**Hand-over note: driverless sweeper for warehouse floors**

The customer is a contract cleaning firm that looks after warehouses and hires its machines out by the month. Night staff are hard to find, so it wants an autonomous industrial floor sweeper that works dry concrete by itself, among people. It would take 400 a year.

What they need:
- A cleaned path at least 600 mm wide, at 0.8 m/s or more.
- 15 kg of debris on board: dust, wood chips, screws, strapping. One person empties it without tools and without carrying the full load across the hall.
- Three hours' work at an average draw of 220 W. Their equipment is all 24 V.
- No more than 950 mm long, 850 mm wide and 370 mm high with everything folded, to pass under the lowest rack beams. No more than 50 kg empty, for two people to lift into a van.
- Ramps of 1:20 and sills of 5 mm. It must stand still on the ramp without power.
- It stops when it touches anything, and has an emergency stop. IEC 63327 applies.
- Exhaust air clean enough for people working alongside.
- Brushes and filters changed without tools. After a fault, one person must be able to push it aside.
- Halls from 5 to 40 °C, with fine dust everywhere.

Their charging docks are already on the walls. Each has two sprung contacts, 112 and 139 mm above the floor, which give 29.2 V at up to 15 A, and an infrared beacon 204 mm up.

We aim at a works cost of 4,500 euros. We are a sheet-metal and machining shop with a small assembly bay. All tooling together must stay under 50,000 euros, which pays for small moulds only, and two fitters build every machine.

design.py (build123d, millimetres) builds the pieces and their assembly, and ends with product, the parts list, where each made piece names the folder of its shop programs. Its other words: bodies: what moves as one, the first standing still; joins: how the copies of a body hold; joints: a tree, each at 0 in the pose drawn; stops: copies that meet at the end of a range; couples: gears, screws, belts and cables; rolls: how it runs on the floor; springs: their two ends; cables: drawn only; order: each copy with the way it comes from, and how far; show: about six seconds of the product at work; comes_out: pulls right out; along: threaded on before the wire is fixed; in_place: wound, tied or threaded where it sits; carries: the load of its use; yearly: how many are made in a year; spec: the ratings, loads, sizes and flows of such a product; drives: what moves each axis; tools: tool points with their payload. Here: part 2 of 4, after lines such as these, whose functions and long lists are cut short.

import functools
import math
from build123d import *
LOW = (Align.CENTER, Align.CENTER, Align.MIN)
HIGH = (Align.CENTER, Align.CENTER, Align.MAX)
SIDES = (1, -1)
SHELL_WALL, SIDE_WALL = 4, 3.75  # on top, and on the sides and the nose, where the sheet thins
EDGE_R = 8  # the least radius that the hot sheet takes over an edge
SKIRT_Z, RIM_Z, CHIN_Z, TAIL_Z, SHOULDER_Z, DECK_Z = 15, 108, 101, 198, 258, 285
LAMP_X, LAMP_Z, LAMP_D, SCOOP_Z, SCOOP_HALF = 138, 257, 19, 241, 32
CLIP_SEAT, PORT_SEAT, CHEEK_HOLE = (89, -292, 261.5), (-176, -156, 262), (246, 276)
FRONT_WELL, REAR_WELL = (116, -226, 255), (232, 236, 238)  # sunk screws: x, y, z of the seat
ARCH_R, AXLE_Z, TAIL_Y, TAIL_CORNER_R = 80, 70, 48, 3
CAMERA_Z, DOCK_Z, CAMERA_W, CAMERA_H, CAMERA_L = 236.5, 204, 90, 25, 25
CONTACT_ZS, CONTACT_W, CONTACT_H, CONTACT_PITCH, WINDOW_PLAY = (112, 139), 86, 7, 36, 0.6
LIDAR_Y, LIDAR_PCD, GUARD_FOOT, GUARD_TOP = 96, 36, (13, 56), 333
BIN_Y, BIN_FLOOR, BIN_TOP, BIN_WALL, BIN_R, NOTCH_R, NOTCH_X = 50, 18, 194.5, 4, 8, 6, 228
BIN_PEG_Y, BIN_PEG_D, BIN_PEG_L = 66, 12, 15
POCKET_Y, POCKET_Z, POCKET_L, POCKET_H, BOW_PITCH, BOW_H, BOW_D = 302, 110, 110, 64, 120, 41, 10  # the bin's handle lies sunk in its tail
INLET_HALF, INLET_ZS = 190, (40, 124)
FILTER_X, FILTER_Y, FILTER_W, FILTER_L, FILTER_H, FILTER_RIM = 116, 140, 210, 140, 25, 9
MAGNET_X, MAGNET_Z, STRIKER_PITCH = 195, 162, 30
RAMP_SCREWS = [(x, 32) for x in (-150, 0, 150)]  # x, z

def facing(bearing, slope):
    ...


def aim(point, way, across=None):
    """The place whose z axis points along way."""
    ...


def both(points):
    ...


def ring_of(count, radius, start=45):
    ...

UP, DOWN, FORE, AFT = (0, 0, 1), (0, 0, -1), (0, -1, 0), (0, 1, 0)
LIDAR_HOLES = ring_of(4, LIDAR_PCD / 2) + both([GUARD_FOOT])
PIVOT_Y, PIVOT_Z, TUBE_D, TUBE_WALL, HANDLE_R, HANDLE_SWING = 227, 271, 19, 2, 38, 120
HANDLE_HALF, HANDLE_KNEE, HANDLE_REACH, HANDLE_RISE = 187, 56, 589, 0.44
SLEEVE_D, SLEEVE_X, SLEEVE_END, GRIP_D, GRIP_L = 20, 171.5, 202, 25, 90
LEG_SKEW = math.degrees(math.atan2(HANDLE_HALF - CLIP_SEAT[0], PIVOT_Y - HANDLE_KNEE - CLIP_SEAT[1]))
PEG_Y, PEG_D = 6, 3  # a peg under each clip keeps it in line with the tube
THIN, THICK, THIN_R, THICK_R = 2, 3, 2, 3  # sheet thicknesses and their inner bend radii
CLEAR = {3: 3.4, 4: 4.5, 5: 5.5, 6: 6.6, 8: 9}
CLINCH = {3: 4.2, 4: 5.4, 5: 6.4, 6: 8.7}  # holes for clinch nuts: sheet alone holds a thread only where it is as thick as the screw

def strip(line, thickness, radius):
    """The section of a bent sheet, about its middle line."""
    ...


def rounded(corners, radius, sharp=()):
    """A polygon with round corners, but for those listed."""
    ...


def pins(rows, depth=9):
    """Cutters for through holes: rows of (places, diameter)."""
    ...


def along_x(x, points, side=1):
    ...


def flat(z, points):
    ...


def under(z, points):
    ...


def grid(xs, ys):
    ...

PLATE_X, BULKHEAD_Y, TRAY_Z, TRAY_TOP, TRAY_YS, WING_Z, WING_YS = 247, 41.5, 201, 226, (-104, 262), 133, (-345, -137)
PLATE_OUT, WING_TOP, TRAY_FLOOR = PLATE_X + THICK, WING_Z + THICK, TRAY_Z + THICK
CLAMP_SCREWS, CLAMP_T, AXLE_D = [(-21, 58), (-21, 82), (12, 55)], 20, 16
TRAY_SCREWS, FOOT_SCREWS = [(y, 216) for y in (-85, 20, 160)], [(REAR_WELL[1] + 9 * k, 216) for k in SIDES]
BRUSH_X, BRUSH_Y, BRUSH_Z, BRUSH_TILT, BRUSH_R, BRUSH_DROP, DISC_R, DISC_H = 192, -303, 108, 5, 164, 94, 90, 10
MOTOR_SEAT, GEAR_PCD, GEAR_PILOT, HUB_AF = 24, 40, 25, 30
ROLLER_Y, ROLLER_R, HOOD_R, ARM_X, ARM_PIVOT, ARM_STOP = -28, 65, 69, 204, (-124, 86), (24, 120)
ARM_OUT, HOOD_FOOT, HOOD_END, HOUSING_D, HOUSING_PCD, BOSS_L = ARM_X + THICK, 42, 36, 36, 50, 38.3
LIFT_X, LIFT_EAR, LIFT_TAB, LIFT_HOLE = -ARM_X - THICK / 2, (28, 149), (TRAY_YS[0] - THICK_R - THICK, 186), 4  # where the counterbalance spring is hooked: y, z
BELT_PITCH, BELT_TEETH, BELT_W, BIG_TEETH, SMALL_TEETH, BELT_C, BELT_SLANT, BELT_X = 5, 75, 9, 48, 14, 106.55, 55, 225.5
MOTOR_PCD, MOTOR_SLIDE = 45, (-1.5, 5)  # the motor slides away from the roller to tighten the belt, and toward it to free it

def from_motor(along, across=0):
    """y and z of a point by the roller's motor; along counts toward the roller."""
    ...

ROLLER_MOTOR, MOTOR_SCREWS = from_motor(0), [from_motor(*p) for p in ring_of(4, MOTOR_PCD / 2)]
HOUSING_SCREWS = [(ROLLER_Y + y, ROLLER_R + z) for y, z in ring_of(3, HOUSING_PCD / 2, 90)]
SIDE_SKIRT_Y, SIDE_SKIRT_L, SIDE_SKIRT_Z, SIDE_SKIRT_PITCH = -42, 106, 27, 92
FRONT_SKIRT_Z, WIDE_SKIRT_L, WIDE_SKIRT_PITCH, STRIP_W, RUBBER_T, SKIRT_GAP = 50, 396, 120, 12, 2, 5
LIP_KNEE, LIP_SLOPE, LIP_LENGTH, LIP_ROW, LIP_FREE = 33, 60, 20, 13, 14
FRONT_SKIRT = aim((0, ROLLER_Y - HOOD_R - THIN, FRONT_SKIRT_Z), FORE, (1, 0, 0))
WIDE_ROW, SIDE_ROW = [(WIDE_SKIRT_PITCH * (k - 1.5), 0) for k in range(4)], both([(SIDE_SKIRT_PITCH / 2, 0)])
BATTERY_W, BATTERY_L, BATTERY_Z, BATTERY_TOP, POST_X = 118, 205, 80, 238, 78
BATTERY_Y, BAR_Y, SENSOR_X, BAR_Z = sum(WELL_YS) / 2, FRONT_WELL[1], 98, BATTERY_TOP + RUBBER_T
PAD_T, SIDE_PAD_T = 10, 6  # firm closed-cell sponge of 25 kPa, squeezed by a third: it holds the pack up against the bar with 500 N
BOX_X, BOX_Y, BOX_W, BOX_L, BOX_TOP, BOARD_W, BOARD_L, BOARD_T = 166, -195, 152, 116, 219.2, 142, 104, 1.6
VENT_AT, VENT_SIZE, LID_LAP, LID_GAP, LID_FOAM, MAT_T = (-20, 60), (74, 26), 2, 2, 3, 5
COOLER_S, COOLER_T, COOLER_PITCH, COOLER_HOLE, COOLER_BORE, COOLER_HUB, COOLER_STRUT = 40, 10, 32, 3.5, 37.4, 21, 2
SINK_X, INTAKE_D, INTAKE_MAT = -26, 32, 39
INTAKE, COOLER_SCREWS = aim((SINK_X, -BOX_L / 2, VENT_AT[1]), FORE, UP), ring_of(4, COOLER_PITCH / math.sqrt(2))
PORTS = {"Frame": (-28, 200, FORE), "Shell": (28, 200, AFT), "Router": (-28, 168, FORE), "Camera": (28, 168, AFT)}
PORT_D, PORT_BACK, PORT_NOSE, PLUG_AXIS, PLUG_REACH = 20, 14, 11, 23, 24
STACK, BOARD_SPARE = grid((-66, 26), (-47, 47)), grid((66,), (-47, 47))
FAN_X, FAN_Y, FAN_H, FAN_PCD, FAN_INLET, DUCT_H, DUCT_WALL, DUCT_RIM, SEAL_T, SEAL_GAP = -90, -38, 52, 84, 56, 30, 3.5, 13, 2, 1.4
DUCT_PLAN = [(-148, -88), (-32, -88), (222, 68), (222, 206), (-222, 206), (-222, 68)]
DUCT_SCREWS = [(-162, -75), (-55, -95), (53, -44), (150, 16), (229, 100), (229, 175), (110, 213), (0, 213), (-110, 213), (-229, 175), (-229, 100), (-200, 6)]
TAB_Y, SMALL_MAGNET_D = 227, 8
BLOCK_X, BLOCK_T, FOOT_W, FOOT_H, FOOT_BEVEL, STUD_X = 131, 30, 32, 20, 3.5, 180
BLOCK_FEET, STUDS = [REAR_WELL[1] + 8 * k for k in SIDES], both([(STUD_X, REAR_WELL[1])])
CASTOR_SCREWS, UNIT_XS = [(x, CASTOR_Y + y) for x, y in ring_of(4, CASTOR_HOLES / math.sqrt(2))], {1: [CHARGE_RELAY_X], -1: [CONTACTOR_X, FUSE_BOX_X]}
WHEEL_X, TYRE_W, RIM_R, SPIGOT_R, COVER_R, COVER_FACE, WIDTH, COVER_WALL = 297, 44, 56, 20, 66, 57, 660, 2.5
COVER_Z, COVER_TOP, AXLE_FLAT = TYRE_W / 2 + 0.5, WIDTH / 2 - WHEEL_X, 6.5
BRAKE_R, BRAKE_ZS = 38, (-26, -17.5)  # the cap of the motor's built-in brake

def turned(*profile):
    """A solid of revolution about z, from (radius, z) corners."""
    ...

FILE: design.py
def make_hub_stator():
    tail, r, (back, front) = PLATE_OUT - WHEEL_X, AXLE_D / 2, BRAKE_ZS
    body = turned((0, tail), (r - 0.8, tail), (r, tail + 0.8), (r, back), (BRAKE_R - 1, back), (BRAKE_R, back + 1), (BRAKE_R, front), (r, front), (r, -8.9), (12, -8.9), (12, -2), (34, -2), (34, -10),
                  (47, -10), (47, 14), (34, 14), (34, 4), (12, 4), (12, 11.9), (r, 11.9), (r, 20), (0, 20))
    with BuildPart() as stator:
        add(body)
        with Locations((0, AXLE_FLAT, tail)):
            Box(AXLE_D, 4, CLAMP_T + 1, align=(Align.CENTER, Align.MIN, Align.MIN), mode=Mode.SUBTRACT)
    return stator.part


def make_hub_rotor():
    r = AXLE_D / 2 + 0.05
    return turned((r, -17), (18, -17), (20, -15), (52, -15), (RIM_R, -19), (RIM_R, 21), (24, 21), (24, COVER_Z), (SPIGOT_R, COVER_Z), (SPIGOT_R, 25.4), (SPIGOT_R - 0.6, 26), (0, 26), (0, 21), (r, 21), (r, 12), (18, 12), (18, 18.5),
                  (36, 18.5), (40, 16), (47.6, 16), (47.6, -12), (18, -12), (18, -9), (r, -9))


def make_tyre():
    with BuildPart() as tyre:
        Cylinder(AXLE_Z, TYRE_W)
        fillet(tyre.edges().filter_by(GeomType.CIRCLE), 2.5)
        Hole(RIM_R)
    return tyre.part


COLLAR = (SPIGOT_R + 0.15, 3)  # radius and length of the seat that is bonded to the hub's bearing boss


def make_wheel_cover():
    knee, (seat, grip), under = COVER_Z + 4.5, COLLAR, COVER_TOP - COVER_WALL
    body = turned((0, COVER_TOP), (COVER_FACE, COVER_TOP), (COVER_R - 0.15, knee), (COVER_R, COVER_Z), (COVER_R - 2.2, COVER_Z), (COVER_R - 2.35, knee - 1.3), (COVER_FACE - 0.8, under),
                  (seat + 1.55, under), (seat + 1.4, COVER_Z), (seat + 0.4, COVER_Z), (seat, COVER_Z + 0.6), (seat, COVER_Z + grip), (seat - 0.08, under), (0, under))
    with BuildPart() as cover:
        add(body)
        circles = cover.edges().filter_by(GeomType.CIRCLE)
        fillet(circles.filter_by_position(Axis.Z, under - 0.1, under + 0.1) + circles.filter_by_position(Axis.Z, knee - 1.4, knee - 1.2), 0.8)
    return cover.part


# ---------------------------------------------------------------- side brushes
SHAFT_D, SHAFT_FLAT, SHAFT_END, HUB_D, HUB_TOP, SET_Z, MAGNET_D, MAGNET_H = 12, 5, -1, 50, 17, 9.5, 25, 5
HUB_END = 0.1 - DISC_H  # the magnet stops short of the plate, and so draws the disc up against the hub's flange: 60 N at 25 mm resist 1.5 N m
DISC_WALL, ROOT_RS, PLATE_R, PLATE_SCREWS, TUFTS = 2.5, (58, 87), 63, ring_of(3, 42, 0), 44


def make_gearmotor():
    return turned((SHAFT_D / 2 + 0.05, -2), (GEAR_PILOT / 2, -2), (GEAR_PILOT / 2, 0), (25, 0), (26, 1), (26, 46), (24, 46), (24, 49), (26, 49), (26, 104), (22, 108), (0, 108), (0, 20.1), (10.1, 20.1),
                  (10.1, 13.9), (SHAFT_D / 2 + 0.05, 13.9)).cut(*pins([(flat(1, ring_of(4, GEAR_PCD / 2)), 5)]))


def make_gearmotor_shaft():
    tip, r = SHAFT_END - MOTOR_SEAT, SHAFT_D / 2
    body = turned((0, tip), (r - 0.6, tip), (r, tip + 0.6), (r, 14), (10, 14), (10, 20), (0, 20))
    with BuildPart() as shaft:
        add(body)
        with Locations((SHAFT_FLAT, 0, tip)):
            Box(3, SHAFT_D, 18, align=(Align.MIN, Align.CENTER, Align.MIN), mode=Mode.SUBTRACT)
    return shaft.part


def make_brush_hub():
    r, pocket, corner = SHAFT_D / 2 + 0.01, MAGNET_D / 2 + 0.05, HUB_AF / math.sqrt(3)
    body = turned((pocket, HUB_END), (corner - 2, HUB_END), (corner + 0.5, HUB_END + 2.5), (corner + 0.5, 0), (HUB_D / 2, 0), (HUB_D / 2, HUB_TOP - 0.5), (HUB_D / 2 - 0.5, HUB_TOP),
                  (r + 0.5, HUB_TOP), (r, HUB_TOP - 0.5), (r, HUB_END + MAGNET_H), (pocket, HUB_END + MAGNET_H))
    with BuildPart() as hub:
        add(body)
        with BuildSketch():
            Circle(HUB_D / 2)
            RegularPolygon(HUB_AF / 2, 6, major_radius=False, mode=Mode.SUBTRACT)
        extrude(amount=HUB_END, mode=Mode.SUBTRACT)
        with Locations(aim((0, 0, SET_Z), (1, 0, 0))):
            Cylinder(2.5, HUB_D, align=LOW, mode=Mode.SUBTRACT)
    return hub.part


def disc_socket():
    with BuildPart() as socket:
        with BuildSketch(Plane.XY.offset(-DISC_H)):
            RegularPolygon(HUB_AF / 2 + 0.1, 6, major_radius=False)
        extrude(amount=DISC_H, taper=-1)
    return socket.part


def make_brush_disc():
    """All below its top is."""
    socket = disc_socket()
    body = turned((0, 0), (DISC_R - 1, 0), (DISC_R - 0.2, -0.8), (DISC_R, -DISC_H), (DISC_R - 2.3, -DISC_H), (DISC_R - 2.5, -DISC_WALL), (0, -DISC_WALL))
    with BuildPart() as disc:
        add(body)
        with BuildSketch(Plane.XY.offset(-DISC_WALL)) as ribs:
            RegularPolygon(HUB_AF / 2 + 2.6, 6, major_radius=False)
            with Locations(*PLATE_SCREWS):
                Circle(4)
            with PolarLocations((HUB_AF / 2 + ROOT_RS[0]) / 2 + 1, 6):
                Rectangle(ROOT_RS[0] - HUB_AF / 2 - 3, 1.6)
            fillet(ribs.vertices().filter_by(lambda v: Vector(v).length < ROOT_RS[0] - 5), 1)
        extrude(amount=DISC_WALL - DISC_H, taper=1)
        fillet(disc.edges().filter_by_position(Axis.Z, -DISC_WALL - 0.01, -DISC_WALL + 0.01), 0.65)
        add(socket, mode=Mode.SUBTRACT)
        with Locations(*flat(-DISC_H, PLATE_SCREWS)):
            Cylinder(1.35, DISC_H - 1.5, align=LOW, mode=Mode.SUBTRACT)
    return disc.part


def make_brush_plate():  # holds the tufts in, and is what the hub's magnet pulls on
    with BuildPart() as plate:
        with BuildSketch():
            Circle(PLATE_R)
            with Locations(*PLATE_SCREWS):
                Circle(2, mode=Mode.SUBTRACT)
            with PolarLocations(37, 3, 60):
                Circle(16, mode=Mode.SUBTRACT)
        extrude(amount=THIN)
    return plate.part


def tuft(root, tip, width, spread, strands):
    """A fan of bristles from root to tip, (radius, z) each."""
    length = math.dist(root, tip)
    corners = [(0, -width / 2)]
    for k in range(strands):
        reach, at = length - (3 * k * k + k) % 7 * 1.5, spread * ((k + 0.5) / strands - 0.5)
        corners += [(reach, at - 0.8), (reach, at + 0.8)]
        if k < strands - 1:
            share = 0.42 + 0.13 * (k % 3)
            corners.append((share * length, (width + share * (spread - width)) * ((k + 1) / strands - 0.5)))
    place = Plane((root[0], 0, root[1]), x_dir=(tip[0] - root[0], 0, tip[1] - root[1]), z_dir=(root[1] - tip[1], 0, tip[0] - root[0]))
    return Solid.extrude(place * Face(Wire.make_polygon(corners + [(0, width / 2)])), place.z_dir * -1.5)


def make_side_bristles():
    """The outer tufts just reach the floor in front. The inner ones are no longer, but stand steeper when free: their tips lie 22 mm lower and 31 mm further in,
    and sweep with the front and both sides of the ring. All of these are drawn as the floor bends them in front"""
    ring = turned((ROOT_RS[0], -DISC_WALL), (ROOT_RS[1], -DISC_WALL), (ROOT_RS[1], -DISC_H), (ROOT_RS[0], -DISC_H))
    outer, inner = tuft((80, -7), (BRUSH_R - 0.5, 1 - BRUSH_DROP), 8, 22, 7), tuft((68, -7), (BRUSH_R - 12, 0 - BRUSH_DROP), 7.5, 20, 6)
    with BuildPart() as bristles:
        add(ring)
        add([fan.rotate(Axis.Z, 360 * (k + shift) / TUFTS) for fan, shift in ((outer, 0), (inner, 0.5)) for k in range(TUFTS)])
    return bristles.part


# ---------------------------------------------------------------- main brush; z of round pieces points outward
ROLLER_ENDS = [aim((s * ARM_OUT, ROLLER_Y, ROLLER_R), (s, 0, 0), (0, s, 0)) for s in SIDES]  # on the arms' outer faces
BEARING_D, BEARING_OD, BEARING_W, HOUSING_ZS, HOUSING_FLANGE = 12, 28, 8, (-7, 12), (58, 4)
COLLAR_Z, DOG_AF, DOG_L, CORE_R, CORE_ENDS, PUSH, CONE_R, CONE_L = HOUSING_ZS[0] - 2, 19, 10, 25, (-183, 198), 12, 15, 20
PULLEY_FACE, PULLEY_FLANGE, CLIP_D, CLIP_T, CLIP_GROOVE, KEY, KEY_DEPTH = 11, 1.5, 9, 1.1, 1.2, (4, 10), 2.5
PULLEY_Z = BELT_X - ARM_OUT - PULLEY_FACE / 2
PULLEY_END, PULLEY_SET_Z = PULLEY_Z + PULLEY_FACE, -PULLEY_FACE / 2 - PULLEY_FLANGE - 4
CONE_Z = -CORE_ENDS[0] - ARM_OUT
SPRING_FLOOR, SPRING_D, SPRING_WIRE, SPRING_FREE = 12.5, 17, 1.4, 36.5
SPRING_L = COLLAR_Z - CONE_Z + SPRING_FLOOR
# The counterbalance spring takes two thirds of the brush deck's weight, and leaves 10 N on the bristles; their drag makes that about 16 N
LIFT_D, LIFT_WIRE, LIFT_COILS, LIFT_FREE = 14, 1.4, 50, 94  # the free length is taken inside the hooks
LIFT_ENDS = [Vector(LIFT_X, LIFT_TAB[0] + 3.4, LIFT_TAB[1]), Vector(LIFT_X, LIFT_EAR[0] - 8.8, LIFT_EAR[1] + 2)]
LIFT_L = round((LIFT_ENDS[1] - LIFT_ENDS[0]).length, 1)  # from tab to ear; the hooks reach 11 mm further, into their holes


def make_roller_arm(drive):
    y, z = LIFT_EAR
    top = [(HOOD_END, 140), (-24, 140), (-74, 188), (-123, 188), (-126, 140)] if drive else [(y + 7, z + 7), (y - 7, z + 7), (y - 7, 140), (-108, 140)]
    outline = rounded([(-99, 20), (16, 20), (34, 44), *top, (-136, 98), (-136, 76), (-104, 56)], 6)
    rows = [([(ROLLER_Y, ROLLER_R)], HOUSING_D + 0.2), (HOUSING_SCREWS + [(SIDE_SKIRT_Y + y, SIDE_SKIRT_Z) for y, _ in SIDE_ROW], CLINCH[4]), ([ARM_PIVOT, ARM_STOP], 10.2)]
    slots = ((ring_of(4, MOTOR_PCD / 2), CLEAR[4]), ([(0, 0)], 25.2)) if drive else ()
    with BuildPart() as arm:
        with BuildSketch():
            add(outline)
            for points, d in rows + ([] if drive else [([LIFT_EAR], LIFT_HOLE)]):
                with Locations(*points):
                    Circle(d / 2, mode=Mode.SUBTRACT)
            for points, d in slots:
                with Locations(*[from_motor(along + sum(MOTOR_SLIDE) / 2, across) for along, across in points]):
                    SlotCenterToCenter(MOTOR_SLIDE[1] - MOTOR_SLIDE[0], d, rotation=-BELT_SLANT, mode=Mode.SUBTRACT)
        extrude(amount=THICK)
    return arm.part


def make_debris_panel():
    front, top = ROLLER_Y - HOOD_R - THIN / 2, ROLLER_R + HOOD_R + THIN / 2
    section = strip([(front, HOOD_FOOT), (front, top), (HOOD_END, top)], THIN, HOOD_R)
    cutters = pins([([FRONT_SKIRT * Pos(p) for p in WIDE_ROW], CLINCH[4])], 4)
    with BuildPart() as panel:
        extrude(Plane.YZ * section, amount=ARM_X, both=True)
        add(cutters, mode=Mode.SUBTRACT)
    return panel.part


GUARD_W, GUARD_RS, GUARD_NOTCH, GUARD_SEAM = 36.5, (42.5, 29), (40, 57), 7  # the key for the motor pulley's set screw passes through the seam
GUARD_LEAN = math.degrees(math.asin((GUARD_RS[0] - GUARD_RS[1]) / BELT_C))


def guard_outline(grow):
    (big, small), normal = (r + grow for r in GUARD_RS), facing(90 - GUARD_LEAN, 90)
    start, end = normal * big, normal * small + Vector(BELT_C, 0)
    with BuildSketch() as outline:
        with BuildLine():
            Line(start, end)
            ThreePointArc(end, (BELT_C + small, 0), (end.X, -end.Y))
            Line((end.X, -end.Y), (start.X, -start.Y))
            ThreePointArc((start.X, -start.Y), (-big, 0), start)
        make_face()
    return outline.sketch


def make_belt_guard():
    """A band round the belt, from the drive arm to the side plate. x runs from the roller to the motor."""
    outer, inner, spread = guard_outline(THIN), guard_outline(0), GUARD_SEAM / 2 / GUARD_RS[1]
    with BuildPart() as guard:
        with BuildSketch():
            add(outer)
            add(inner, mode=Mode.SUBTRACT)
            Polygon((BELT_C, 0), (BELT_C + 40, -40 * spread), (BELT_C + 40, 40 * spread), align=None, mode=Mode.SUBTRACT)
        extrude(amount=GUARD_W)
        with BuildSketch(Plane.XY.rotated((0, 0, 90 + BELT_SLANT))):  # room for the side skirt
            drop, half = GUARD_NOTCH
            Polygon((0, 0), (drop, half), (2 * drop, 0), (drop, -half), align=None)
        extrude(amount=RUBBER_T + THIN + 1, mode=Mode.SUBTRACT)
    return guard.part


BOSS_R, BOSS_HOLE = 8, 15


def make_arm_boss():
    return turned((0, -THICK), (4.7, -THICK), (5, 0.3 - THICK), (5, 0), (BOSS_R, 0), (BOSS_R, BOSS_L - 0.5), (BOSS_R - 0.5, BOSS_L), (4, BOSS_L), (4, BOSS_L - BOSS_HOLE), (3.4, BOSS_L - BOSS_HOLE),
                  (3.4, BOSS_L - BOSS_HOLE - 4), (0, BOSS_L - BOSS_HOLE - 6))


def make_bearing_housing():
    (low, high), (flange, t), seat, r = HOUSING_ZS, HOUSING_FLANGE, BEARING_OD / 2 - 0.01, HOUSING_D / 2
    body = turned((seat + 0.4, low), (r - 0.5, low), (r, low + 0.5), (r, 0), (flange / 2, 0), (flange / 2, t), (r, t), (r, high - 0.5), (r - 0.5, high), (seat + 0.4, high), (seat, high - 0.4),
                  (seat, high - BEARING_W), (12, high - BEARING_W), (12, low + BEARING_W), (seat, low + BEARING_W), (seat, low + 0.4))
    with BuildPart() as housing:
        add(body)
        with PolarLocations(HOUSING_PCD / 2, 3, 90):
            Hole(CLEAR[4] / 2)
    return housing.part


def groove(z):
    return [(BEARING_D / 2, z), (CLIP_D / 2, z), (CLIP_D / 2, z + CLIP_GROOVE), (BEARING_D / 2, z + CLIP_GROOVE)]


def make_roller_shaft():
    r, tip, end = BEARING_D / 2, COLLAR_Z - DOG_L, PULLEY_END + 3.6
    body = turned((0, tip), (9, tip), (11.5, tip + 2.5), (11.5, COLLAR_Z), (14, COLLAR_Z), (14, COLLAR_Z + 1.4), (8, COLLAR_Z + 1.4), (8, HOUSING_ZS[0]), (r, HOUSING_ZS[0]), *groove(PULLEY_END),
                  (r, end - 0.5), (r - 0.5, end), (0, end))
    with BuildPart() as shaft:
        add(body)
        with BuildSketch(Plane.XY.offset(COLLAR_Z)):
            Circle(14)
            RegularPolygon(DOG_AF / 2, 6, major_radius=False, mode=Mode.SUBTRACT)
        extrude(amount=-DOG_L, mode=Mode.SUBTRACT)
        with BuildSketch(Plane.YZ.offset(r - KEY_DEPTH)):
            with Locations((0, (PULLEY_Z + PULLEY_END) / 2)):
                SlotOverall(KEY[1], KEY[0], rotation=90)
        extrude(amount=3, mode=Mode.SUBTRACT)
    return shaft.part


def make_idler_spindle():
    r, tip, end = BEARING_D / 2, CONE_Z - CONE_L - 3.6, HOUSING_ZS[1] + 3.6
    return turned((0, tip), (r - 0.5, tip), (r, tip + 0.5), *groove(CONE_Z - CONE_L - CLIP_GROOVE), (r, COLLAR_Z), (10, COLLAR_Z), (10, COLLAR_Z + 1.4), (8, COLLAR_Z + 1.4), (8, HOUSING_ZS[0]),
                  (r, HOUSING_ZS[0]), *groove(HOUSING_ZS[1]), (r, end - 0.5), (r - 0.5, end), (0, end))


def make_idler_cone():
    """Its land is short and its taper steep, so that the roller can swing down off the drive dog."""
    r, cup = BEARING_D / 2 + 0.05, SPRING_D / 2 + 0.5
    return turned((r, -CONE_L), (CONE_R - 5.5, -CONE_L), (CONE_R, -1.5), (CONE_R, 0), (CONE_R + 2.5, 0), (CONE_R + 2.5, 3), (cup, 3), (cup, -SPRING_FLOOR), (r, -SPRING_FLOOR))


def make_idler_spring():
    return tube(SPRING_D, SPRING_D - 2 * SPRING_WIRE, SPRING_L)


def make_lift_spring():
    return tube(LIFT_D, LIFT_D - 2 * LIFT_WIRE, LIFT_L)


def make_roller_core():
    low, high = CORE_ENDS
    body = turned((CONE_R + 0.1, low), (CORE_R, low), (CORE_R, high), (0, high), (0, high - 18), (21, high - 18), (21, low + 42), (0, low + 42), (0, low + 38), (CONE_R + 0.1, low + 38))
    with BuildPart() as core:
        add(body)
        with BuildSketch(Plane.XY.offset(high)):
            RegularPolygon(DOG_AF / 2 + 0.1, 6, major_radius=False)
        extrude(amount=-18, mode=Mode.SUBTRACT)
        with Locations((0, 0, high)):  # finds the dog from 3.5 mm aside
            Cone(DOG_AF / 2 - 0.5, DOG_AF / 2 + 3, 3.5, align=HIGH, mode=Mode.SUBTRACT)
    return core.part


def make_roller_bristles():
    """Six chevron rows of tufts on a thin sleeve. Free, they are 2 mm longer and sweep a strip 33 mm wide, until they have worn by 8 mm; all are drawn as bent by the floor"""
    low, high = CORE_ENDS
    sleeve = Pos(0, 0, low) * tube(2 * CORE_R + 2, 2 * CORE_R, high - low)
    fan = Solid.extrude(Plane.XZ * Face(Wire.make_polygon([(CORE_R + 0.4, -3), (ROLLER_R - 0.1, -8), (ROLLER_R - 0.1, 8), (CORE_R + 0.4, 3)])), (0, 1.5, 0))
    with BuildPart() as bristles:
        add(sleeve)
        add([Pos(0, 0, (low + high) / 2 + 17.4 * (k - 10.5)) * Rot(0, 0, 60 * row + 6 * abs(k - 10.5)) * fan for row in range(6) for k in range(22)])
    return bristles.part


def pitch_radius(teeth):
    return teeth * BELT_PITCH / (2 * math.pi)


BELT_LEAN = math.asin((pitch_radius(BIG_TEETH) - pitch_radius(SMALL_TEETH)) / BELT_C)
BELT_RUN, BELT_LAND, BELT_BACK = BELT_C * math.cos(BELT_LEAN), 0.572, 1.168
BELT = aim((BELT_X, ROLLER_Y, ROLLER_R), (1, 0, 0), (0, ROLLER_MOTOR[0] - ROLLER_Y, ROLLER_MOTOR[1] - ROLLER_R))
BIG_TURN = math.degrees(math.pi / 2 - BELT_LEAN + BELT_PITCH / 2 / pitch_radius(BIG_TEETH))  # grooves meet the belt's teeth
SMALL_TURN = math.remainder(math.degrees(math.pi / 2 - BELT_LEAN - (BELT_PITCH / 2 - BELT_RUN) / pitch_radius(SMALL_TEETH)), 360 / SMALL_TEETH)


def belt_point(s, h):
    """The point s along the pitch line and h outside it."""
    r1, r2, a = pitch_radius(BIG_TEETH), pitch_radius(SMALL_TEETH), BELT_LEAN
    if s < BELT_RUN:
        return (r1 + h) * math.sin(a) + s * math.cos(a), (r1 + h) * math.cos(a) - s * math.sin(a)
    s -= BELT_RUN
    if s < r2 * (math.pi - 2 * a):
        t = math.pi / 2 - a - s / r2
        return BELT_C + (r2 + h) * math.cos(t), (r2 + h) * math.sin(t)
    s -= r2 * (math.pi - 2 * a)
    if s < BELT_RUN:
        return BELT_C + (r2 + h) * math.sin(a) - s * math.cos(a), -(r2 + h) * math.cos(a) - s * math.sin(a)
    t = a - math.pi / 2 - (s - BELT_RUN) / r1
    return (r1 + h) * math.cos(t), (r1 + h) * math.sin(t)


def make_belt():  # HTD 5M
    half = [(u, -BELT_LAND - depth) for u, depth in ((0.58, 1.94), (1.07, 1.6), (1.43, 0.97), (1.8, 0))]
    inside = [belt_point((k + 0.5) * BELT_PITCH + u, h) for k in range(BELT_TEETH) for u, h in [(-u, h) for u, h in half[::-1]] + half]
    (x1, y1), (x2, y2) = belt_point(0, BELT_BACK), belt_point(BELT_RUN, BELT_BACK)
    with BuildPart() as belt:
        with BuildLine(Plane.XY.offset(-BELT_W / 2)) as back:
            Line((x1, y1), (x2, y2))
            ThreePointArc((x2, y2), (BELT_C + pitch_radius(SMALL_TEETH) + BELT_BACK, 0), (x2, -y2))
            Line((x2, -y2), (x1, -y1))
            ThreePointArc((x1, -y1), (-pitch_radius(BIG_TEETH) - BELT_BACK, 0), (x1, y1))
        extrude(Face(back.wire(), [Wire.make_polygon([(x, y, -BELT_W / 2) for x, y in inside])]), amount=BELT_W, dir=UP)
    return belt.part


def make_pulley(teeth):  # HTD 5M; z = 0 is the middle of the belt
    r, half, big = pitch_radius(teeth) - BELT_LAND, PULLEY_FACE / 2, teeth == BIG_TEETH
    gap = [(0.03, -1.85), (1.2, -1.5), (1.9, -0.95), (2.16, 0), (1.9, 0.95), (1.2, 1.5), (0.03, 1.85)]  # depth, and distance from the groove's middle
    rim = Face(Wire.make_polygon([Vector(r - depth, across).rotate(Axis.Z, 360 * k / teeth) for k in range(teeth) for depth, across in gap]))
    with BuildPart() as pulley:
        Cylinder(r - 3, PULLEY_FACE)
        if big:  # no flanges: the belt slides off it
            with Locations((0, 0, -half)):
                Cylinder(8.5, PULLEY_Z - HOUSING_ZS[1], align=HIGH)
        else:
            with Locations((0, 0, half), (0, 0, -half - PULLEY_FLANGE)):
                Cylinder(r + 2.3, PULLEY_FLANGE, align=LOW)
            with Locations((0, 0, -half - PULLEY_FLANGE)):
                Cylinder(8, 8, align=HIGH)
        Hole(BEARING_D / 2 if big else 4)
        if big:
            Box(BEARING_D / 2 + 1.8, KEY[0], 40, align=(Align.MIN, Align.CENTER, Align.CENTER), mode=Mode.SUBTRACT)
            with PolarLocations(21, 6, 30):
                Hole(7)
        else:
            with Locations(aim((0, 0, PULLEY_SET_Z), (1, 0, 0))):
                Cylinder(2, 10, align=LOW, mode=Mode.SUBTRACT)
        extrude(Pos(0, 0, -half) * Face(rim.outer_wire(), [Wire.make_circle(r - 4)]), amount=PULLEY_FACE, dir=UP)
    return pulley.part


def make_key():
    with BuildPart() as key:
        with BuildSketch(Plane.YZ):
            SlotOverall(KEY[1], KEY[0], rotation=90)
        extrude(amount=KEY[0])
    return key.part


def make_roller_motor():
    return turned((4.05, 2), (12.5, 2), (12.5, 0), (28.5, 0), (28.5, -72), (25, -76), (0, -76), (0, -70), (4.05, -70), (4.05, -62), (14.5, -62), (14.5, -12), (4.05, -12)).cut(
        *pins([(flat(0, [(y - ROLLER_MOTOR[0], z - ROLLER_MOTOR[1]) for y, z in MOTOR_SCREWS]), 4)], 8))


def make_roller_motor_rotor():
    body = turned((0, -69.9), (4, -69.9), (4, -61.9), (14, -61.9), (14, -12.1), (4, -12.1), (4, 36.5), (3.5, 37), (0, 37))
    with BuildPart() as rotor:
        add(body)
        with Locations((3.5, 0, 7)):
            Box(2, 8, 30, align=(Align.MIN, Align.CENTER, Align.MIN), mode=Mode.SUBTRACT)
    return rotor.part


def make_skirt(length, row, reach):
    """A rubber flap that hangs reach below its row of screws."""
    with BuildPart() as skirt:
        with BuildSketch():
            with Locations((0, STRIP_W / 2)):
                RectangleRounded(length, reach + STRIP_W / 2, 3, align=(Align.CENTER, Align.MAX))
            with Locations(*row):
                Circle(CLEAR[4] / 2, mode=Mode.SUBTRACT)
        extrude(amount=RUBBER_T)
    return skirt.part


def make_front_skirt():
    return make_skirt(WIDE_SKIRT_L, WIDE_ROW, FRONT_SKIRT_Z - SKIRT_GAP)


def make_side_skirt():
    return make_skirt(SIDE_SKIRT_L, SIDE_ROW, SIDE_SKIRT_Z - SKIRT_GAP)


def make_pickup_lip():
    return make_skirt(WIDE_SKIRT_L, WIDE_ROW, STRIP_W / 2 + LIP_FREE)


def make_clamp_strip(length, row):
    with BuildPart() as bar:
        with BuildSketch():
            RectangleRounded(length, STRIP_W, 3)
            with Locations(*row):
                Circle(CLEAR[4] / 2, mode=Mode.SUBTRACT)
        extrude(amount=THIN)
    return bar.part


def make_long_strip():
    return make_clamp_strip(WIDE_SKIRT_L, WIDE_ROW)


def make_short_strip():
    return make_clamp_strip(SIDE_SKIRT_L, SIDE_ROW)


# ---------------------------------------------------------------- bin fittings, filters and fan
FLANGE_T, INLET_FOAM, FILTER_FOAM = 2, 10, 7  # soft skinned foam of 3 kPa, squeezed by 35 %


def make_guide_plate():
    """Carries debris from the inlet's sill up and back into the bin."""
    y, sill = BIN_Y + BIN_WALL + THIN / 2, INLET_ZS[0]
    section = strip([(y, sill - 14), (y, sill), (y + 50, sill + 29)], THIN, THIN_R)
    cutters = pins([([aim((x, y, z), FORE) for x, z in RAMP_SCREWS], 4.1)], 3)
    with BuildPart() as plate:
        extrude(Plane.YZ * section, amount=INLET_HALF - 15, both=True)
        add(cutters, mode=Mode.SUBTRACT)
    return plate.part


PEG_TAP = 10


def make_bin_peg():
    r = BIN_PEG_D / 2
    return turned((2.5, 0), (r, 0), (r, BIN_PEG_L - 1), (r - 1, BIN_PEG_L), (0, BIN_PEG_L), (0, PEG_TAP + 3.66), (2.1, PEG_TAP + 2.4), (2.1, PEG_TAP), (2.5, PEG_TAP))

def make_bin_handle():
    with BuildPart() as bow:
        with BuildLine(Plane.XZ) as path:
            FilletPolyline((-BOW_PITCH / 2, 0), (-BOW_PITCH / 2, BOW_H - BOW_D / 2), (BOW_PITCH / 2, BOW_H - BOW_D / 2), (BOW_PITCH / 2, 0), radius=15)
        with BuildSketch(Plane((-BOW_PITCH / 2, 0, 0))):
            Circle(BOW_D / 2)
        sweep(path=path.line)
        with GridLocations(BOW_PITCH, 0, 2, 1):
            Cylinder(2.5, 12, align=LOW, mode=Mode.SUBTRACT)
    return bow.part


def make_striker():
    with BuildPart() as striker:
        with BuildSketch():
            RectangleRounded(STRIKER_PITCH + 12, 22, 3)
            with GridLocations(STRIKER_PITCH, 0, 2, 1):
                Circle(2.05, mode=Mode.SUBTRACT)
        extrude(amount=THIN)
    return striker.part


def make_inlet_gasket():
    with BuildPart() as gasket:
        with BuildSketch():
            RectangleRounded(2 * INLET_HALF + 24, INLET_ZS[1] - INLET_ZS[0] + 18, 8)
            RectangleRounded(2 * INLET_HALF, INLET_ZS[1] - INLET_ZS[0] - 2, 8, mode=Mode.SUBTRACT)
        extrude(amount=INLET_FOAM)
    return gasket.part


def make_filter_gasket():
    with BuildPart() as gasket:
        with BuildSketch():
            RectangleRounded(2 * FILTER_X + FILTER_W + 10, FILTER_L + 10, 8)
            with GridLocations(2 * FILTER_X - 4, 0, 2, 1):
                RectangleRounded(FILTER_W - 12, FILTER_L - 12, 8, mode=Mode.SUBTRACT)
        extrude(amount=FILTER_FOAM)
    return gasket.part


def make_filter():
    with BuildPart() as panel:
        with BuildSketch():
            RectangleRounded(FILTER_W + 2 * FILTER_RIM, FILTER_L + 2 * FILTER_RIM - 2, 8)
            with Locations((0, FILTER_L / 2 + 12)):  # tab to lift it by; a magnet in it works the interlock
                RectangleRounded(150, 30, 5)
        extrude(amount=FLANGE_T, taper=55)  # the bevel slips under the gasket
        with Locations((0, TAB_Y - FILTER_Y)):
            Hole(SMALL_MAGNET_D / 2 + 0.05)
        with BuildSketch():
            RectangleRounded(FILTER_W, FILTER_L, 8)
        extrude(amount=-FILTER_H)
        with BuildSketch(Plane.XZ):  # pleats
            with GridLocations(12, 0, 16, 1):
                Polygon((-5, FLANGE_T), (0, 4 - FILTER_H), (5, FLANGE_T), align=None)
        extrude(amount=FILTER_L / 2 - 8, both=True, mode=Mode.SUBTRACT)
    return panel.part


def duct_outline(grow):
    with BuildSketch() as outline:
        add(rounded(DUCT_PLAN, 22))
        if grow:
            offset(amount=grow)
    return outline.sketch


def duct_dome(inset):
    """z = 0 is the flange's underside."""
    top = DUCT_H - inset
    with BuildPart() as dome:
        extrude(Pos(0, 0, -1) * duct_outline(0.4 - inset), amount=top + 1, dir=UP, taper=5)
        fillet(dome.edges().group_by(Axis.Z)[-1], EDGE_R - inset)
    return dome.part


def make_duct_gasket(thickness=SEAL_T):
    outer, inner = duct_outline(DUCT_RIM), duct_outline(-1)
    with BuildPart() as gasket:
        with BuildSketch():
            add(outer)
            add(inner, mode=Mode.SUBTRACT)
            with Locations(*DUCT_SCREWS):
                Circle(CLEAR[3] / 2, mode=Mode.SUBTRACT)
        extrude(amount=thickness)
    return gasket.part


def make_filter_housing():
    flange, outer, inner = make_duct_gasket(DUCT_WALL), duct_dome(0), duct_dome(DUCT_WALL)
    with BuildPart() as housing:
        add(outer)
        split(bisect_by=Plane.XY)
        add(flange)
        add(inner, mode=Mode.SUBTRACT)
    return housing.part


def make_fan_case():
    """z = 0 is the inlet face; the outlet blows forward, over the motor drivers."""
    with BuildPart() as case:
        with BuildSketch():
            Circle(60)
            with Locations((-42, -32)):
                Rectangle(36, 64)
        extrude(amount=-32)
        Cylinder(30, FAN_H, align=HIGH)
        with BuildSketch(Plane.XY.offset(-8)):
            Circle(57)
            with Locations((-42, -33)):
                Rectangle(30, 66)
        extrude(amount=-21, mode=Mode.SUBTRACT)
        Cylinder(FAN_INLET / 2 - 3, 9, align=HIGH, mode=Mode.SUBTRACT)
        Cylinder(3.05, FAN_H - 4, align=HIGH, mode=Mode.SUBTRACT)
        with Locations((0, 0, -39.9)):
            Cylinder(10.1, 6.2, align=HIGH, mode=Mode.SUBTRACT)
        with PolarLocations(FAN_PCD / 2, 4, 45):
            Cylinder(2, 7, align=HIGH, mode=Mode.SUBTRACT)
    return case.part


def make_impeller():
    body = turned((0, -18), (5, -18), (10, -26), (46, -26), (46, -28), (3, -28), (3, -40), (10, -40), (10, -46), (0, -46))
    with BuildPart() as impeller:
        add(body)
        with BuildSketch(Plane.XY.offset(-26)):
            with PolarLocations(31, 9):
                Rectangle(30, 1.5, rotation=35)
        extrude(amount=16)
    return impeller.part


# ---------------------------------------------------------------- handle and deck fittings


def handle_line():
    front = HANDLE_HALF - (HANDLE_REACH - HANDLE_KNEE) * math.tan(math.radians(LEG_SKEW))
    half = [(HANDLE_HALF, -SLEEVE_D / 4), (HANDLE_HALF, -HANDLE_KNEE), (front, -HANDLE_REACH)]
    return half + [(-x, y) for x, y in half[::-1]]


HANDLE_MAGNET = (HANDLE_HALF - (PIVOT_Y - BAR_Y - HANDLE_KNEE) * math.tan(math.radians(LEG_SKEW)), BAR_Y - PIVOT_Y)  # over the handle sensor
HANDLE_MAGNET_D, HANDLE_MAGNET_H = 10, 5


@functools.cache
def make_handle():
    """The origin lies on the pivot axis."""
    with BuildPart() as handle:
        with BuildLine() as path:
            FilletPolyline(*handle_line(), radius=HANDLE_R)
        with BuildSketch(Plane(path.line @ 0, z_dir=path.line % 0)):
            Circle(TUBE_D / 2)
            Circle(TUBE_D / 2 - TUBE_WALL, mode=Mode.SUBTRACT)
        sweep(path=path.line)
        Cylinder(SLEEVE_D / 2, 500, rotation=(0, 90, 0), mode=Mode.SUBTRACT)
        with Locations(HANDLE_MAGNET):
            Cylinder(HANDLE_MAGNET_D / 2 + 0.05, TUBE_D, align=HIGH, mode=Mode.SUBTRACT)
    return handle.part


# A claw on each sleeve meets one that is keyed to its block. They bear 70 N m a side: at that, a hand on the grip tips the robot on to the bin's rear castors
CLAW_L, CLAW_ARC, CLAW_PLAY, BLOCK_CLAW = 5.5, 115, 0.5, 152.5  # the last is the bearing of the fixed claw, upward from the rear
SLEEVE_CLAW = BLOCK_CLAW + CLAW_ARC + HANDLE_SWING
PIVOT_D, PIVOT_L, BUSH_Z, BUSH_L, WAVE_GAP = 10, 50, 6.7, 15, 0.8
BUSH_GRIP = 0.04
SLEEVE_L, SLEEVE_SEAT, SLEEVE_BORE, SLEEVE_NECK, SLEEVE_MOUTH = SLEEVE_END - SLEEVE_X, BUSH_Z + BUSH_L, 12, 10.4, 16.6


def claw_line(bearing):
    """The two faces of a claw, which meet on the axis."""
    first, last = (facing(bearing + k * CLAW_ARC / 2, 90) * SLEEVE_D for k in SIDES)
    return [(last.X, last.Y), (0, 0), (first.X, first.Y)]


def claw_room(bearing):
    """What is cut away beside a claw."""
    with BuildSketch() as room:
        Circle(0.53 * SLEEVE_D)
        Polygon(*claw_line(bearing)[::-1], align=None, mode=Mode.SUBTRACT)
    return room.sketch


def sleeve_blank():
    r, bore, neck, mouth = SLEEVE_D / 2, SLEEVE_BORE / 2, SLEEVE_NECK / 2, SLEEVE_MOUTH / 2
    return turned((neck, 0), (r - 0.4, 0), (r, 0.4), (r, SLEEVE_L - 0.4), (r - 0.4, SLEEVE_L), (mouth, SLEEVE_L), (mouth, SLEEVE_SEAT), (bore, SLEEVE_SEAT), (bore, BUSH_Z), (neck, BUSH_Z))


def make_pivot_sleeve():
    blank, room = sleeve_blank(), claw_room(0)
    with BuildPart() as sleeve:
        add(blank)
        extrude(room, amount=CLAW_L, dir=UP, mode=Mode.SUBTRACT)
    return sleeve.part


def tube(outside, bore, length):
    with BuildPart() as ring:
        Cylinder(outside / 2, length, align=LOW)
        Hole(bore / 2)
    return ring.part


def make_grip():
    return tube(GRIP_D, TUBE_D, GRIP_L)


BLOCK_FOOT, BLOCK_REAR, BLOCK_TOP, BLOCK_TAP = TRAY_FLOOR + FOOT_H - PIVOT_Z, REAR_WELL[1] + FOOT_W / 2 - PIVOT_Y, 9, 14
BLOCK_OUTLINE = [(-11, BLOCK_FOOT), (BLOCK_REAR, BLOCK_FOOT), (BLOCK_REAR, BLOCK_FOOT + 18), (11, BLOCK_TOP), (-11, BLOCK_TOP)]
LAP_L, LAP_PLAY, CLAW_NECK, CLAW_COLLAR = 8, 0.05, 18, 1.5  # claw and block are each cut away by half, where they overlap
CLAW_NOSE = SLEEVE_X - CLAW_PLAY - BLOCK_X - BLOCK_T
PIVOT_SEAT = SLEEVE_X - BLOCK_X + SLEEVE_SEAT + WAVE_GAP - PIVOT_L
FOOT_L, FOOT_TAP, FOOT_SINK = PLATE_X - THICK - BLOCK_X, 16, (11, 7)


def make_pivot_block(side):
    """z is the pivot and points outward, y points up. It stays on the frame when the shell comes off"""
    with BuildPart() as block:
        with BuildSketch():
            Polygon(*BLOCK_OUTLINE, align=None)
        extrude(amount=BLOCK_T)
        with Locations(Pos(0, 0, BLOCK_T) * Rot(0, 0, BLOCK_CLAW)):
            Box(30, 80, LAP_L, align=(Align.MIN, Align.CENTER, Align.MAX), mode=Mode.SUBTRACT)
        Hole(4)
        with Locations((0, 0, PIVOT_SEAT)):
            Cylinder(PIVOT_D / 2, PIVOT_L, align=LOW, mode=Mode.SUBTRACT)
        with Locations(*[aim((y - PIVOT_Y, BLOCK_FOOT, BLOCK_T / 2), AFT) for y in BLOCK_FEET]):
            Cylinder(3, BLOCK_TAP, align=LOW, mode=Mode.SUBTRACT)
            Cylinder(2.5, BLOCK_TAP + 4, align=LOW, mode=Mode.SUBTRACT)
        if side < 0:
            mirror(about=Plane.YZ, mode=Mode.REPLACE)
    return block.part


def claw_blank():
    r, neck, bore, tip = SLEEVE_D / 2, CLAW_NECK / 2, PIVOT_D / 2 + 0.01, CLAW_NOSE + CLAW_L
    return turned((bore, -LAP_L), (neck - 0.5, -LAP_L), (neck, 0.5 - LAP_L), (neck, CLAW_NOSE - CLAW_COLLAR), (r, CLAW_NOSE - CLAW_COLLAR), (r, tip), (bore, tip))


def make_pivot_claw():
    """Goes in through the shell from outside. z = 0 is the block's face"""
    blank, room = claw_blank(), claw_room(0)
    with BuildPart() as claw:
        add(blank)
        extrude(Pos(0, 0, CLAW_NOSE) * room, amount=CLAW_L, dir=UP, mode=Mode.SUBTRACT)
        with Locations((LAP_PLAY, 0, 0)):
            Box(SLEEVE_D, SLEEVE_D, LAP_L, align=(Align.MAX, Align.CENTER, Align.MAX), mode=Mode.SUBTRACT)
    return claw.part


# Tapped holes of the foot: place, way in, size, depth
FOOT_THREADS = [((FOOT_L, y - REAR_WELL[1], z - TRAY_FLOOR), (-1, 0, 0), 6, FOOT_TAP) for y, z in FOOT_SCREWS] + [((REAR_WELL[0] - BLOCK_X, 0, FOOT_H), DOWN, 5, 8)]
FOOT_HOLES = [(BLOCK_T / 2, y - REAR_WELL[1]) for y in BLOCK_FEET]


def make_block_foot():
    """Carries the handle's torque from the block to the side plate. x points outward"""
    with BuildPart() as foot:
        Box(FOOT_L, FOOT_W, FOOT_H, align=(Align.MIN, Align.CENTER, Align.MIN))
        chamfer(foot.edges().filter_by(Axis.Y).group_by(Axis.Z)[0].sort_by(Axis.X)[-1], FOOT_BEVEL)
        with Locations(*under(0, FOOT_HOLES)):
            CounterBoreHole(CLEAR[6] / 2, FOOT_SINK[0] / 2, FOOT_SINK[1])
        with Locations((STUD_X - BLOCK_X, 0)):
            Hole(CLEAR[6] / 2)
        for at, way, d, depth in FOOT_THREADS:
            with Locations(aim(at, way)):
                Cylinder(d / 2, depth, align=LOW, mode=Mode.SUBTRACT)
                Cylinder(5 * d / 12, depth + d / 4, align=LOW, mode=Mode.SUBTRACT)
    return foot.part


CLIP_CENTRE = PIVOT_Z + (PIVOT_Y - CLIP_SEAT[1]) * math.tan(math.radians(HANDLE_RISE)) - CLIP_SEAT[2]
CLIP_W, CLIP_WALL = 12, 1.5


def make_handle_clip():
    r = (TUBE_D + CLIP_WALL) / 2
    foot, neck = ((r * math.cos(a), CLIP_CENTRE + r * math.sin(a)) for a in (math.radians(-58), math.radians(36)))
    with BuildPart() as clip:
        with BuildSketch(Plane.XZ):
            with Locations((0, CLIP_CENTRE)):
                Circle(r + CLIP_WALL / 2)
                Circle(r - CLIP_WALL / 2, mode=Mode.SUBTRACT)
            with Locations((0, foot[1])):
                Rectangle(2 * r + 4, neck[1] - foot[1], align=(Align.CENTER, Align.MIN), mode=Mode.INTERSECT)
            for s in SIDES:
                with Locations((s * foot[0], 0)):
                    Rectangle(CLIP_WALL, foot[1] + 0.3, align=(Align.CENTER, Align.MIN))
                Polygon(*[(s * (neck[0] + x), neck[1] + z) for x, z in ((-0.8, -0.1), (0.7, -0.1), (3.9, 5.2), (2.7, 5.9))][::s], align=None)  # lead-in
            Rectangle(2 * foot[0], CLIP_WALL, align=(Align.CENTER, Align.MIN))
        extrude(amount=CLIP_W / 2, both=True)
        with Locations((0, PEG_Y, CLIP_WALL)):
            Cylinder(PEG_D / 2 - 0.05, CLIP_WALL + 3, align=HIGH)
        Cylinder(CLEAR[4] / 2, 4, mode=Mode.SUBTRACT)
    return clip.part


LIDAR_Z, POST_Y, POST_W, POST_L = DECK_Z + THICK, 40, 12, 20


def make_lidar_base():
    outline = rounded([(-29, -29), (29, -29), (29, 29), (12, 29), (12, 46), (19, 46), (19, 62), (-19, 62), (-19, 46), (-12, 46), (-12, 29), (-29, 29)], 3)
    with BuildPart() as base:
        with BuildSketch():
            add(outline)
            Circle(6, mode=Mode.SUBTRACT)
            for points, d in ((LIDAR_HOLES[:4], CLEAR[3]), (LIDAR_HOLES[4:], 3)):
                with Locations(*points):
                    Circle(d / 2, mode=Mode.SUBTRACT)
        extrude(amount=THICK)
    return base.part


def make_guard_post():
    with BuildPart() as post:
        Box(POST_W, POST_L, GUARD_TOP - THICK - LIDAR_Z, align=LOW)
    return post.part


def make_guard_roof():
    with BuildPart() as roof:
        extrude(rounded([(-27, -27), (27, -27), (27, 24), (10, 34), (10, 54), (-10, 54), (-10, 34), (-27, 24)], 7), amount=THICK, dir=UP)
    return roof.part


def make_lidar():
    return turned((0, 0), (24.5, 0), (24.5, 16.5), (22.5, 17.5), (22.5, 20), (21.5, 29), (17.5, 32), (0, 32)).cut(*pins([(flat(0, LIDAR_HOLES[:4]), 3)], 6))


CAMERA_PROUD, CAMERA_PITCH = 2, 45
CAMERA_BACK = CAMERA_PROUD - CAMERA_L


def make_camera():
    with BuildPart() as camera:
        with BuildSketch(Plane.XY.offset(CAMERA_BACK)):
            SlotOverall(CAMERA_W, CAMERA_H)
        extrude(amount=CAMERA_L)
        fillet(camera.edges().group_by(Axis.Z)[-1], 1)
        with BuildSketch(Plane.XY.offset(CAMERA_PROUD)):
            SlotOverall(CAMERA_W - 5, CAMERA_H - 5)
        extrude(amount=-2, mode=Mode.SUBTRACT)
        with Locations(*flat(CAMERA_BACK, both([(CAMERA_PITCH / 2, 0)]))):
            Cylinder(1.5, 5, align=LOW, mode=Mode.SUBTRACT)
    return camera.part


def make_camera_glass():
    with BuildPart() as glass:
        with BuildSketch():
            SlotOverall(CAMERA_W - 5, CAMERA_H - 5)
        extrude(amount=CAMERA_PROUD - 0.2)
        for x, r in ((-20, 6.2), (-7.5, 3.3), (1, 3.3), (8.5, 1.8), (20, 6.2)):
            with Locations((x, 0, CAMERA_PROUD - 0.2)):
                Cylinder(r, 0.8, align=HIGH, mode=Mode.SUBTRACT)
    return glass.part


def make_camera_bracket():  # in the camera's frame
    foot, shelf, back = -SIDE_WALL - THIN / 2, -CAMERA_H / 2 - 3, CAMERA_BACK - THIN / 2
    section = strip([(-46, foot), (shelf, foot), (shelf, back), (8, back)], THIN, THIN_R)
    cutters = pins([(flat(back, both([(CAMERA_PITCH / 2, 0)])), CLEAR[3]), (flat(foot, [(0, DOCK_Z - CAMERA_Z)]), 12.2)], 3)
    with BuildPart() as bracket:
        extrude(Plane.YZ * section, amount=32, both=True)
        add(cutters, mode=Mode.SUBTRACT)
    return bracket.part


CONTACT_END, CONTACT_BOW, CONTACT_TAP, HOLDER_T = 1.5, 6, 5, 4
# The charging current passes from strip to brass post to lug, metal on metal: the post stands free in the holder
TERMINAL_L, TERMINAL_STUD, TERMINAL_TAP = 10, 5, 6.2
RING_TERMINAL_HOLE = 4.3  # hole in the ring
RING_TERMINAL_B = 9.5  # ring's outer diameter
RING_TERMINAL_T = 1  # ring thickness
RING_TERMINAL_F = 8.3  # from the stud's axis to the sleeve
RING_TERMINAL_H = 13.5  # sleeve length
RING_TERMINAL_BARREL = 5.6  # barrel's outer diameter; its bore is BARREL - 2 T
RING_TERMINAL_BARRELL = 6.2  # barrel length
RING_TERMINAL_SLEEVE = 6.7  # sleeve diameter before crimping
LUG_AXIS, LUG_END = RING_TERMINAL_BARREL / 2, RING_TERMINAL_F - 0.8 + RING_TERMINAL_BARRELL


def make_contact():
    """z = 0 is the nose's outer face."""
    with BuildPart() as contact:
        with BuildSketch(Plane.XZ):
            with BuildLine():
                Polyline((-CONTACT_W / 2, CONTACT_END), (-CONTACT_W / 2, -SIDE_WALL), (CONTACT_W / 2, -SIDE_WALL), (CONTACT_W / 2, CONTACT_END))
                ThreePointArc((CONTACT_W / 2, CONTACT_END), (0, CONTACT_BOW), (-CONTACT_W / 2, CONTACT_END))
            make_face()
        extrude(amount=CONTACT_H / 2, both=True)
        with Locations(*flat(-SIDE_WALL, both([(CONTACT_PITCH / 2, 0)]))):
            Cylinder(1.5, CONTACT_TAP, align=LOW, mode=Mode.SUBTRACT)
            Cylinder(1.25, CONTACT_TAP + 1.5, align=LOW, mode=Mode.SUBTRACT)
        with Locations((0, 0, -SIDE_WALL)):
            Cylinder(2, TERMINAL_TAP, align=LOW, mode=Mode.SUBTRACT)
            Cylinder(1.65, TERMINAL_TAP + 1.1, align=LOW, mode=Mode.SUBTRACT)
    return contact.part


def make_contact_holder():  # insulates the strips
    pitch = CONTACT_ZS[1] - CONTACT_ZS[0]
    with BuildPart() as holder:
        with BuildSketch():
            RectangleRounded(CONTACT_W + 10, pitch + 20, 3)
            with GridLocations(CONTACT_PITCH, pitch, 2, 2):
                Circle(CLEAR[3] / 2, mode=Mode.SUBTRACT)
            with GridLocations(0, pitch, 1, 2):
                Circle(4.5, mode=Mode.SUBTRACT)
        extrude(amount=HOLDER_T)
    return holder.part


def make_ring_terminal_terminal():
    with BuildPart() as terminal:
        with BuildSketch():
            Circle(RING_TERMINAL_B / 2)
            with Locations((RING_TERMINAL_F / 2 - 0.1, 0)):
                Rectangle(RING_TERMINAL_F - 0.2, 0.85 * RING_TERMINAL_BARREL)  # the neck, which runs into the barrel
            Circle(RING_TERMINAL_HOLE / 2, mode=Mode.SUBTRACT)
        extrude(amount=RING_TERMINAL_T)
        with BuildSketch(Plane.YZ.offset(RING_TERMINAL_F - 0.8)):
            with Locations((0, RING_TERMINAL_BARREL / 2)):
                Circle(RING_TERMINAL_BARREL / 2)
                Circle(RING_TERMINAL_BARREL / 2 - RING_TERMINAL_T, mode=Mode.SUBTRACT)
        extrude(amount=RING_TERMINAL_BARRELL)
    return terminal.part


def make_ring_terminal_sleeve():
    with BuildPart() as sleeve:
        with BuildSketch(Plane.YZ.offset(RING_TERMINAL_F)):
            with Locations((0, RING_TERMINAL_BARREL / 2)):
                Circle(RING_TERMINAL_SLEEVE / 2)
                Circle(RING_TERMINAL_BARREL / 2 + 0.03, mode=Mode.SUBTRACT)
        extrude(amount=RING_TERMINAL_H)
        fillet(sleeve.edges().filter_by(GeomType.CIRCLE).group_by(Axis.X)[-1].sort_by(SortBy.RADIUS)[-1], 0.2)
    return sleeve.part


def make_lamp():
    return turned((0, -22), (LAMP_D / 2, -22), (LAMP_D / 2, 0), (11.2, 0), (11.2, 1.4), (10.6, 2), (9.6, 2), (9.6, 0.8), (0, 0.8))


def make_lamp_lens():
    return turned((0, 0.8), (9.6, 0.8), (9.6, 2), (6, 2.6), (0, 2.8))


def make_dock_sensor():
    return turned((0, -26), (6, -26), (6, 0), (7.2, 0), (7.2, 1), (6.6, 1.6), (0, 1.6))


def make_stop_body():
    return turned((0, -34), (7.5, -34), (7.5, -16), (8, -16), (8, 0), (10, 0), (10, 2), (8.5, 3), (8.5, 9), (0, 9))


def make_stop_head():
    return turned((0, 9), (10.5, 9), (11.5, 21), (11.5, 23), (10, 24.5), (0, 25))


def make_start_button():
    return turned((0, -30), (10, -30), (10, -18), (11, -18), (11, 0), (14, 0), (14, 1.5), (11, 3.5), (9.4, 3.5), (9.4, 2.5), (9, 2.5), (9, 3.8), (0, 4.2))


def make_service_port():
    with BuildPart() as port:
        with BuildSketch():
            SlotCenterToCenter(26, 14, rotation=90)
        extrude(amount=3)
        fillet(port.edges().group_by(Axis.Z)[-1], 1.5)
        Cylinder(6, 18, align=HIGH)
    return port.part


# ---------------------------------------------------------------- battery and electrics
def make_battery():
    with BuildPart() as battery:
        Box(BATTERY_W, BATTERY_L, BATTERY_TOP - BATTERY_Z, align=LOW)
        fillet(battery.edges(), 4)
    return battery.part


def make_battery_pad():
    with BuildPart() as pad:
        with BuildSketch():
            RectangleRounded(BATTERY_W - 10, BATTERY_L - 10, 6)
            with Locations(*[(x, y - BATTERY_Y) for x, y in CASTOR_SCREWS]):
                Circle(6, mode=Mode.SUBTRACT)
        extrude(amount=PAD_T)
    return pad.part


def make_soft_pad(length, width, thickness):
    with BuildPart() as pad:
        with BuildSketch():
            RectangleRounded(length, width, 4)
        extrude(amount=thickness)
    return pad.part


def make_side_pad():
    return make_soft_pad(150, 50, SIDE_PAD_T)


def make_bar_pad():
    return make_soft_pad(BATTERY_W - 10, 30, RUBBER_T)


def make_vent_filter():  # open-cell filter foam
    return make_soft_pad(VENT_SIZE[0] + 16, VENT_SIZE[1] + 14, MAT_T)


def make_cooler_filter():  # open-cell filter foam; it lies between the heads of the fan's screws
    with BuildPart() as mat:
        with BuildSketch() as outline:
            RegularPolygon(INTAKE_MAT / 2, 8, major_radius=False, rotation=22.5)
            fillet(outline.vertices(), 4)
        extrude(amount=MAT_T)
    return mat.part


def make_cooler_frame():
    """z = 0 is the outlet face, with the struts that hold the motor."""
    with BuildPart() as frame:
        with BuildSketch():
            RectangleRounded(COOLER_S, COOLER_S, 3)
            Circle(COOLER_BORE / 2, mode=Mode.SUBTRACT)
            with Locations(*COOLER_SCREWS):
                Circle(COOLER_HOLE / 2, mode=Mode.SUBTRACT)
        extrude(amount=COOLER_T)
        with BuildSketch():
            Circle(COOLER_HUB / 2)
            with PolarLocations((COOLER_HUB + COOLER_BORE) / 4, 3, -90):
                Rectangle((COOLER_BORE - COOLER_HUB) / 2 + 1, 4)
        extrude(amount=COOLER_STRUT)
    return frame.part


def make_cooler_rotor():
    low, high = COOLER_STRUT + 0.4, COOLER_T - 0.5
    with BuildPart() as rotor:
        with Locations((0, 0, (low + high) / 2)):
            Cylinder(COOLER_HUB / 2, high - low)
            with PolarLocations(COOLER_HUB / 2 + 3, 7):
                Box(8, 9, 0.8, rotation=(40, 0, 0))
    return rotor.part


def make_battery_bar():
    with BuildPart() as bar:
        with BuildSketch():
            RectangleRounded(2 * FRONT_WELL[0] + 18, 34, 5)
            for points, d in ((both([(POST_X, 0)]), CLEAR[6]), (both([(FRONT_WELL[0], 0)]), CLINCH[5]), (grid((SENSOR_X,), (-10, 10)), 3)):
                with Locations(*points):
                    Circle(d / 2, mode=Mode.SUBTRACT)
        extrude(amount=THICK)
    return bar.part


def make_control_box():
    """Its walls meet at the corners, where the seams are filled with sealant."""
    half, length, top, gap = (BOX_W - THIN) / 2, (BOX_L - THIN) / 2, BOX_TOP - LID_GAP - WING_TOP, THIN + THIN_R + 1
    across, lengthwise = (strip([(-a, top), (-a, THIN / 2), (a, THIN / 2), (a, top)], THIN, THIN_R) for a in (half, length))
    cutters = pins([(flat(0, STACK + BOARD_SPARE), CLEAR[3]), (along_x(half, [(y, z - WING_TOP) for y, z, _ in PORTS.values()]), PORT_D + 0.3),
                    ([INTAKE], INTAKE_D), ([INTAKE * Pos(p) for p in COOLER_SCREWS], CLEAR[3])])
    with BuildPart() as box:
        extrude(Plane.XZ * across, amount=BOX_L / 2 - gap, both=True)
        extrude(Plane.YZ * lengthwise, amount=BOX_W / 2 - gap, both=True)
        with BuildSketch(Plane.XY.offset(gap)):
            with GridLocations(2 * half, 0, 2, 1):
                Rectangle(THIN, BOX_L)
            with GridLocations(0, 2 * length, 1, 2):
                Rectangle(BOX_W - 2 * THIN - 0.8, THIN)
        extrude(amount=top - gap)
        with BuildSketch(Plane.XZ):  # vent
            with Locations(VENT_AT):
                with GridLocations((VENT_SIZE[0] - 4) / 7, 0, 8, 1):
                    SlotOverall(VENT_SIZE[1], 4, rotation=90)
        extrude(amount=-BOX_L, mode=Mode.SUBTRACT)
        add(cutters, mode=Mode.SUBTRACT)
    return box.part


ROUTER_X, ROUTER_PITCH, HEADER_X, HEADER_H = -6, 84, 22, 9
FRAME_JUNCTION, SHELL_JUNCTION = ((54, 0), (30, 80, 10)), ((0, 180), (70, 40, 20))  # place on the lid and under the shell's deck, and size


def make_lid_gasket():
    with BuildPart() as gasket:
        with BuildSketch():
            RectangleRounded(BOX_W + 2 * LID_LAP, BOX_L + 2 * LID_LAP, 3)
            RectangleRounded(BOX_W - 10, BOX_L - 10, 3, mode=Mode.SUBTRACT)
        extrude(amount=LID_FOAM)
    return gasket.part


def make_control_lid():
    with BuildPart() as lid:
        with BuildSketch():
            RectangleRounded(BOX_W + 2 * LID_LAP, BOX_L + 2 * LID_LAP, 3)
            for points, d in ((STACK, CLEAR[3]), (grid((ROUTER_X,), (-ROUTER_PITCH / 2, ROUTER_PITCH / 2)), CLINCH[3])):
                with Locations(*points):
                    Circle(d / 2, mode=Mode.SUBTRACT)
        extrude(amount=THIN)
    return lid.part


def make_panel_socket(back=PORT_BACK):
    """z = 0 is the outer face of the wall."""
    r = PORT_D / 2
    return turned((0, -back), (r, -back), (r, 0), (r + 2, 0), (r + 2, 3), (r, 3), (r, PORT_NOSE), (0, PORT_NOSE))
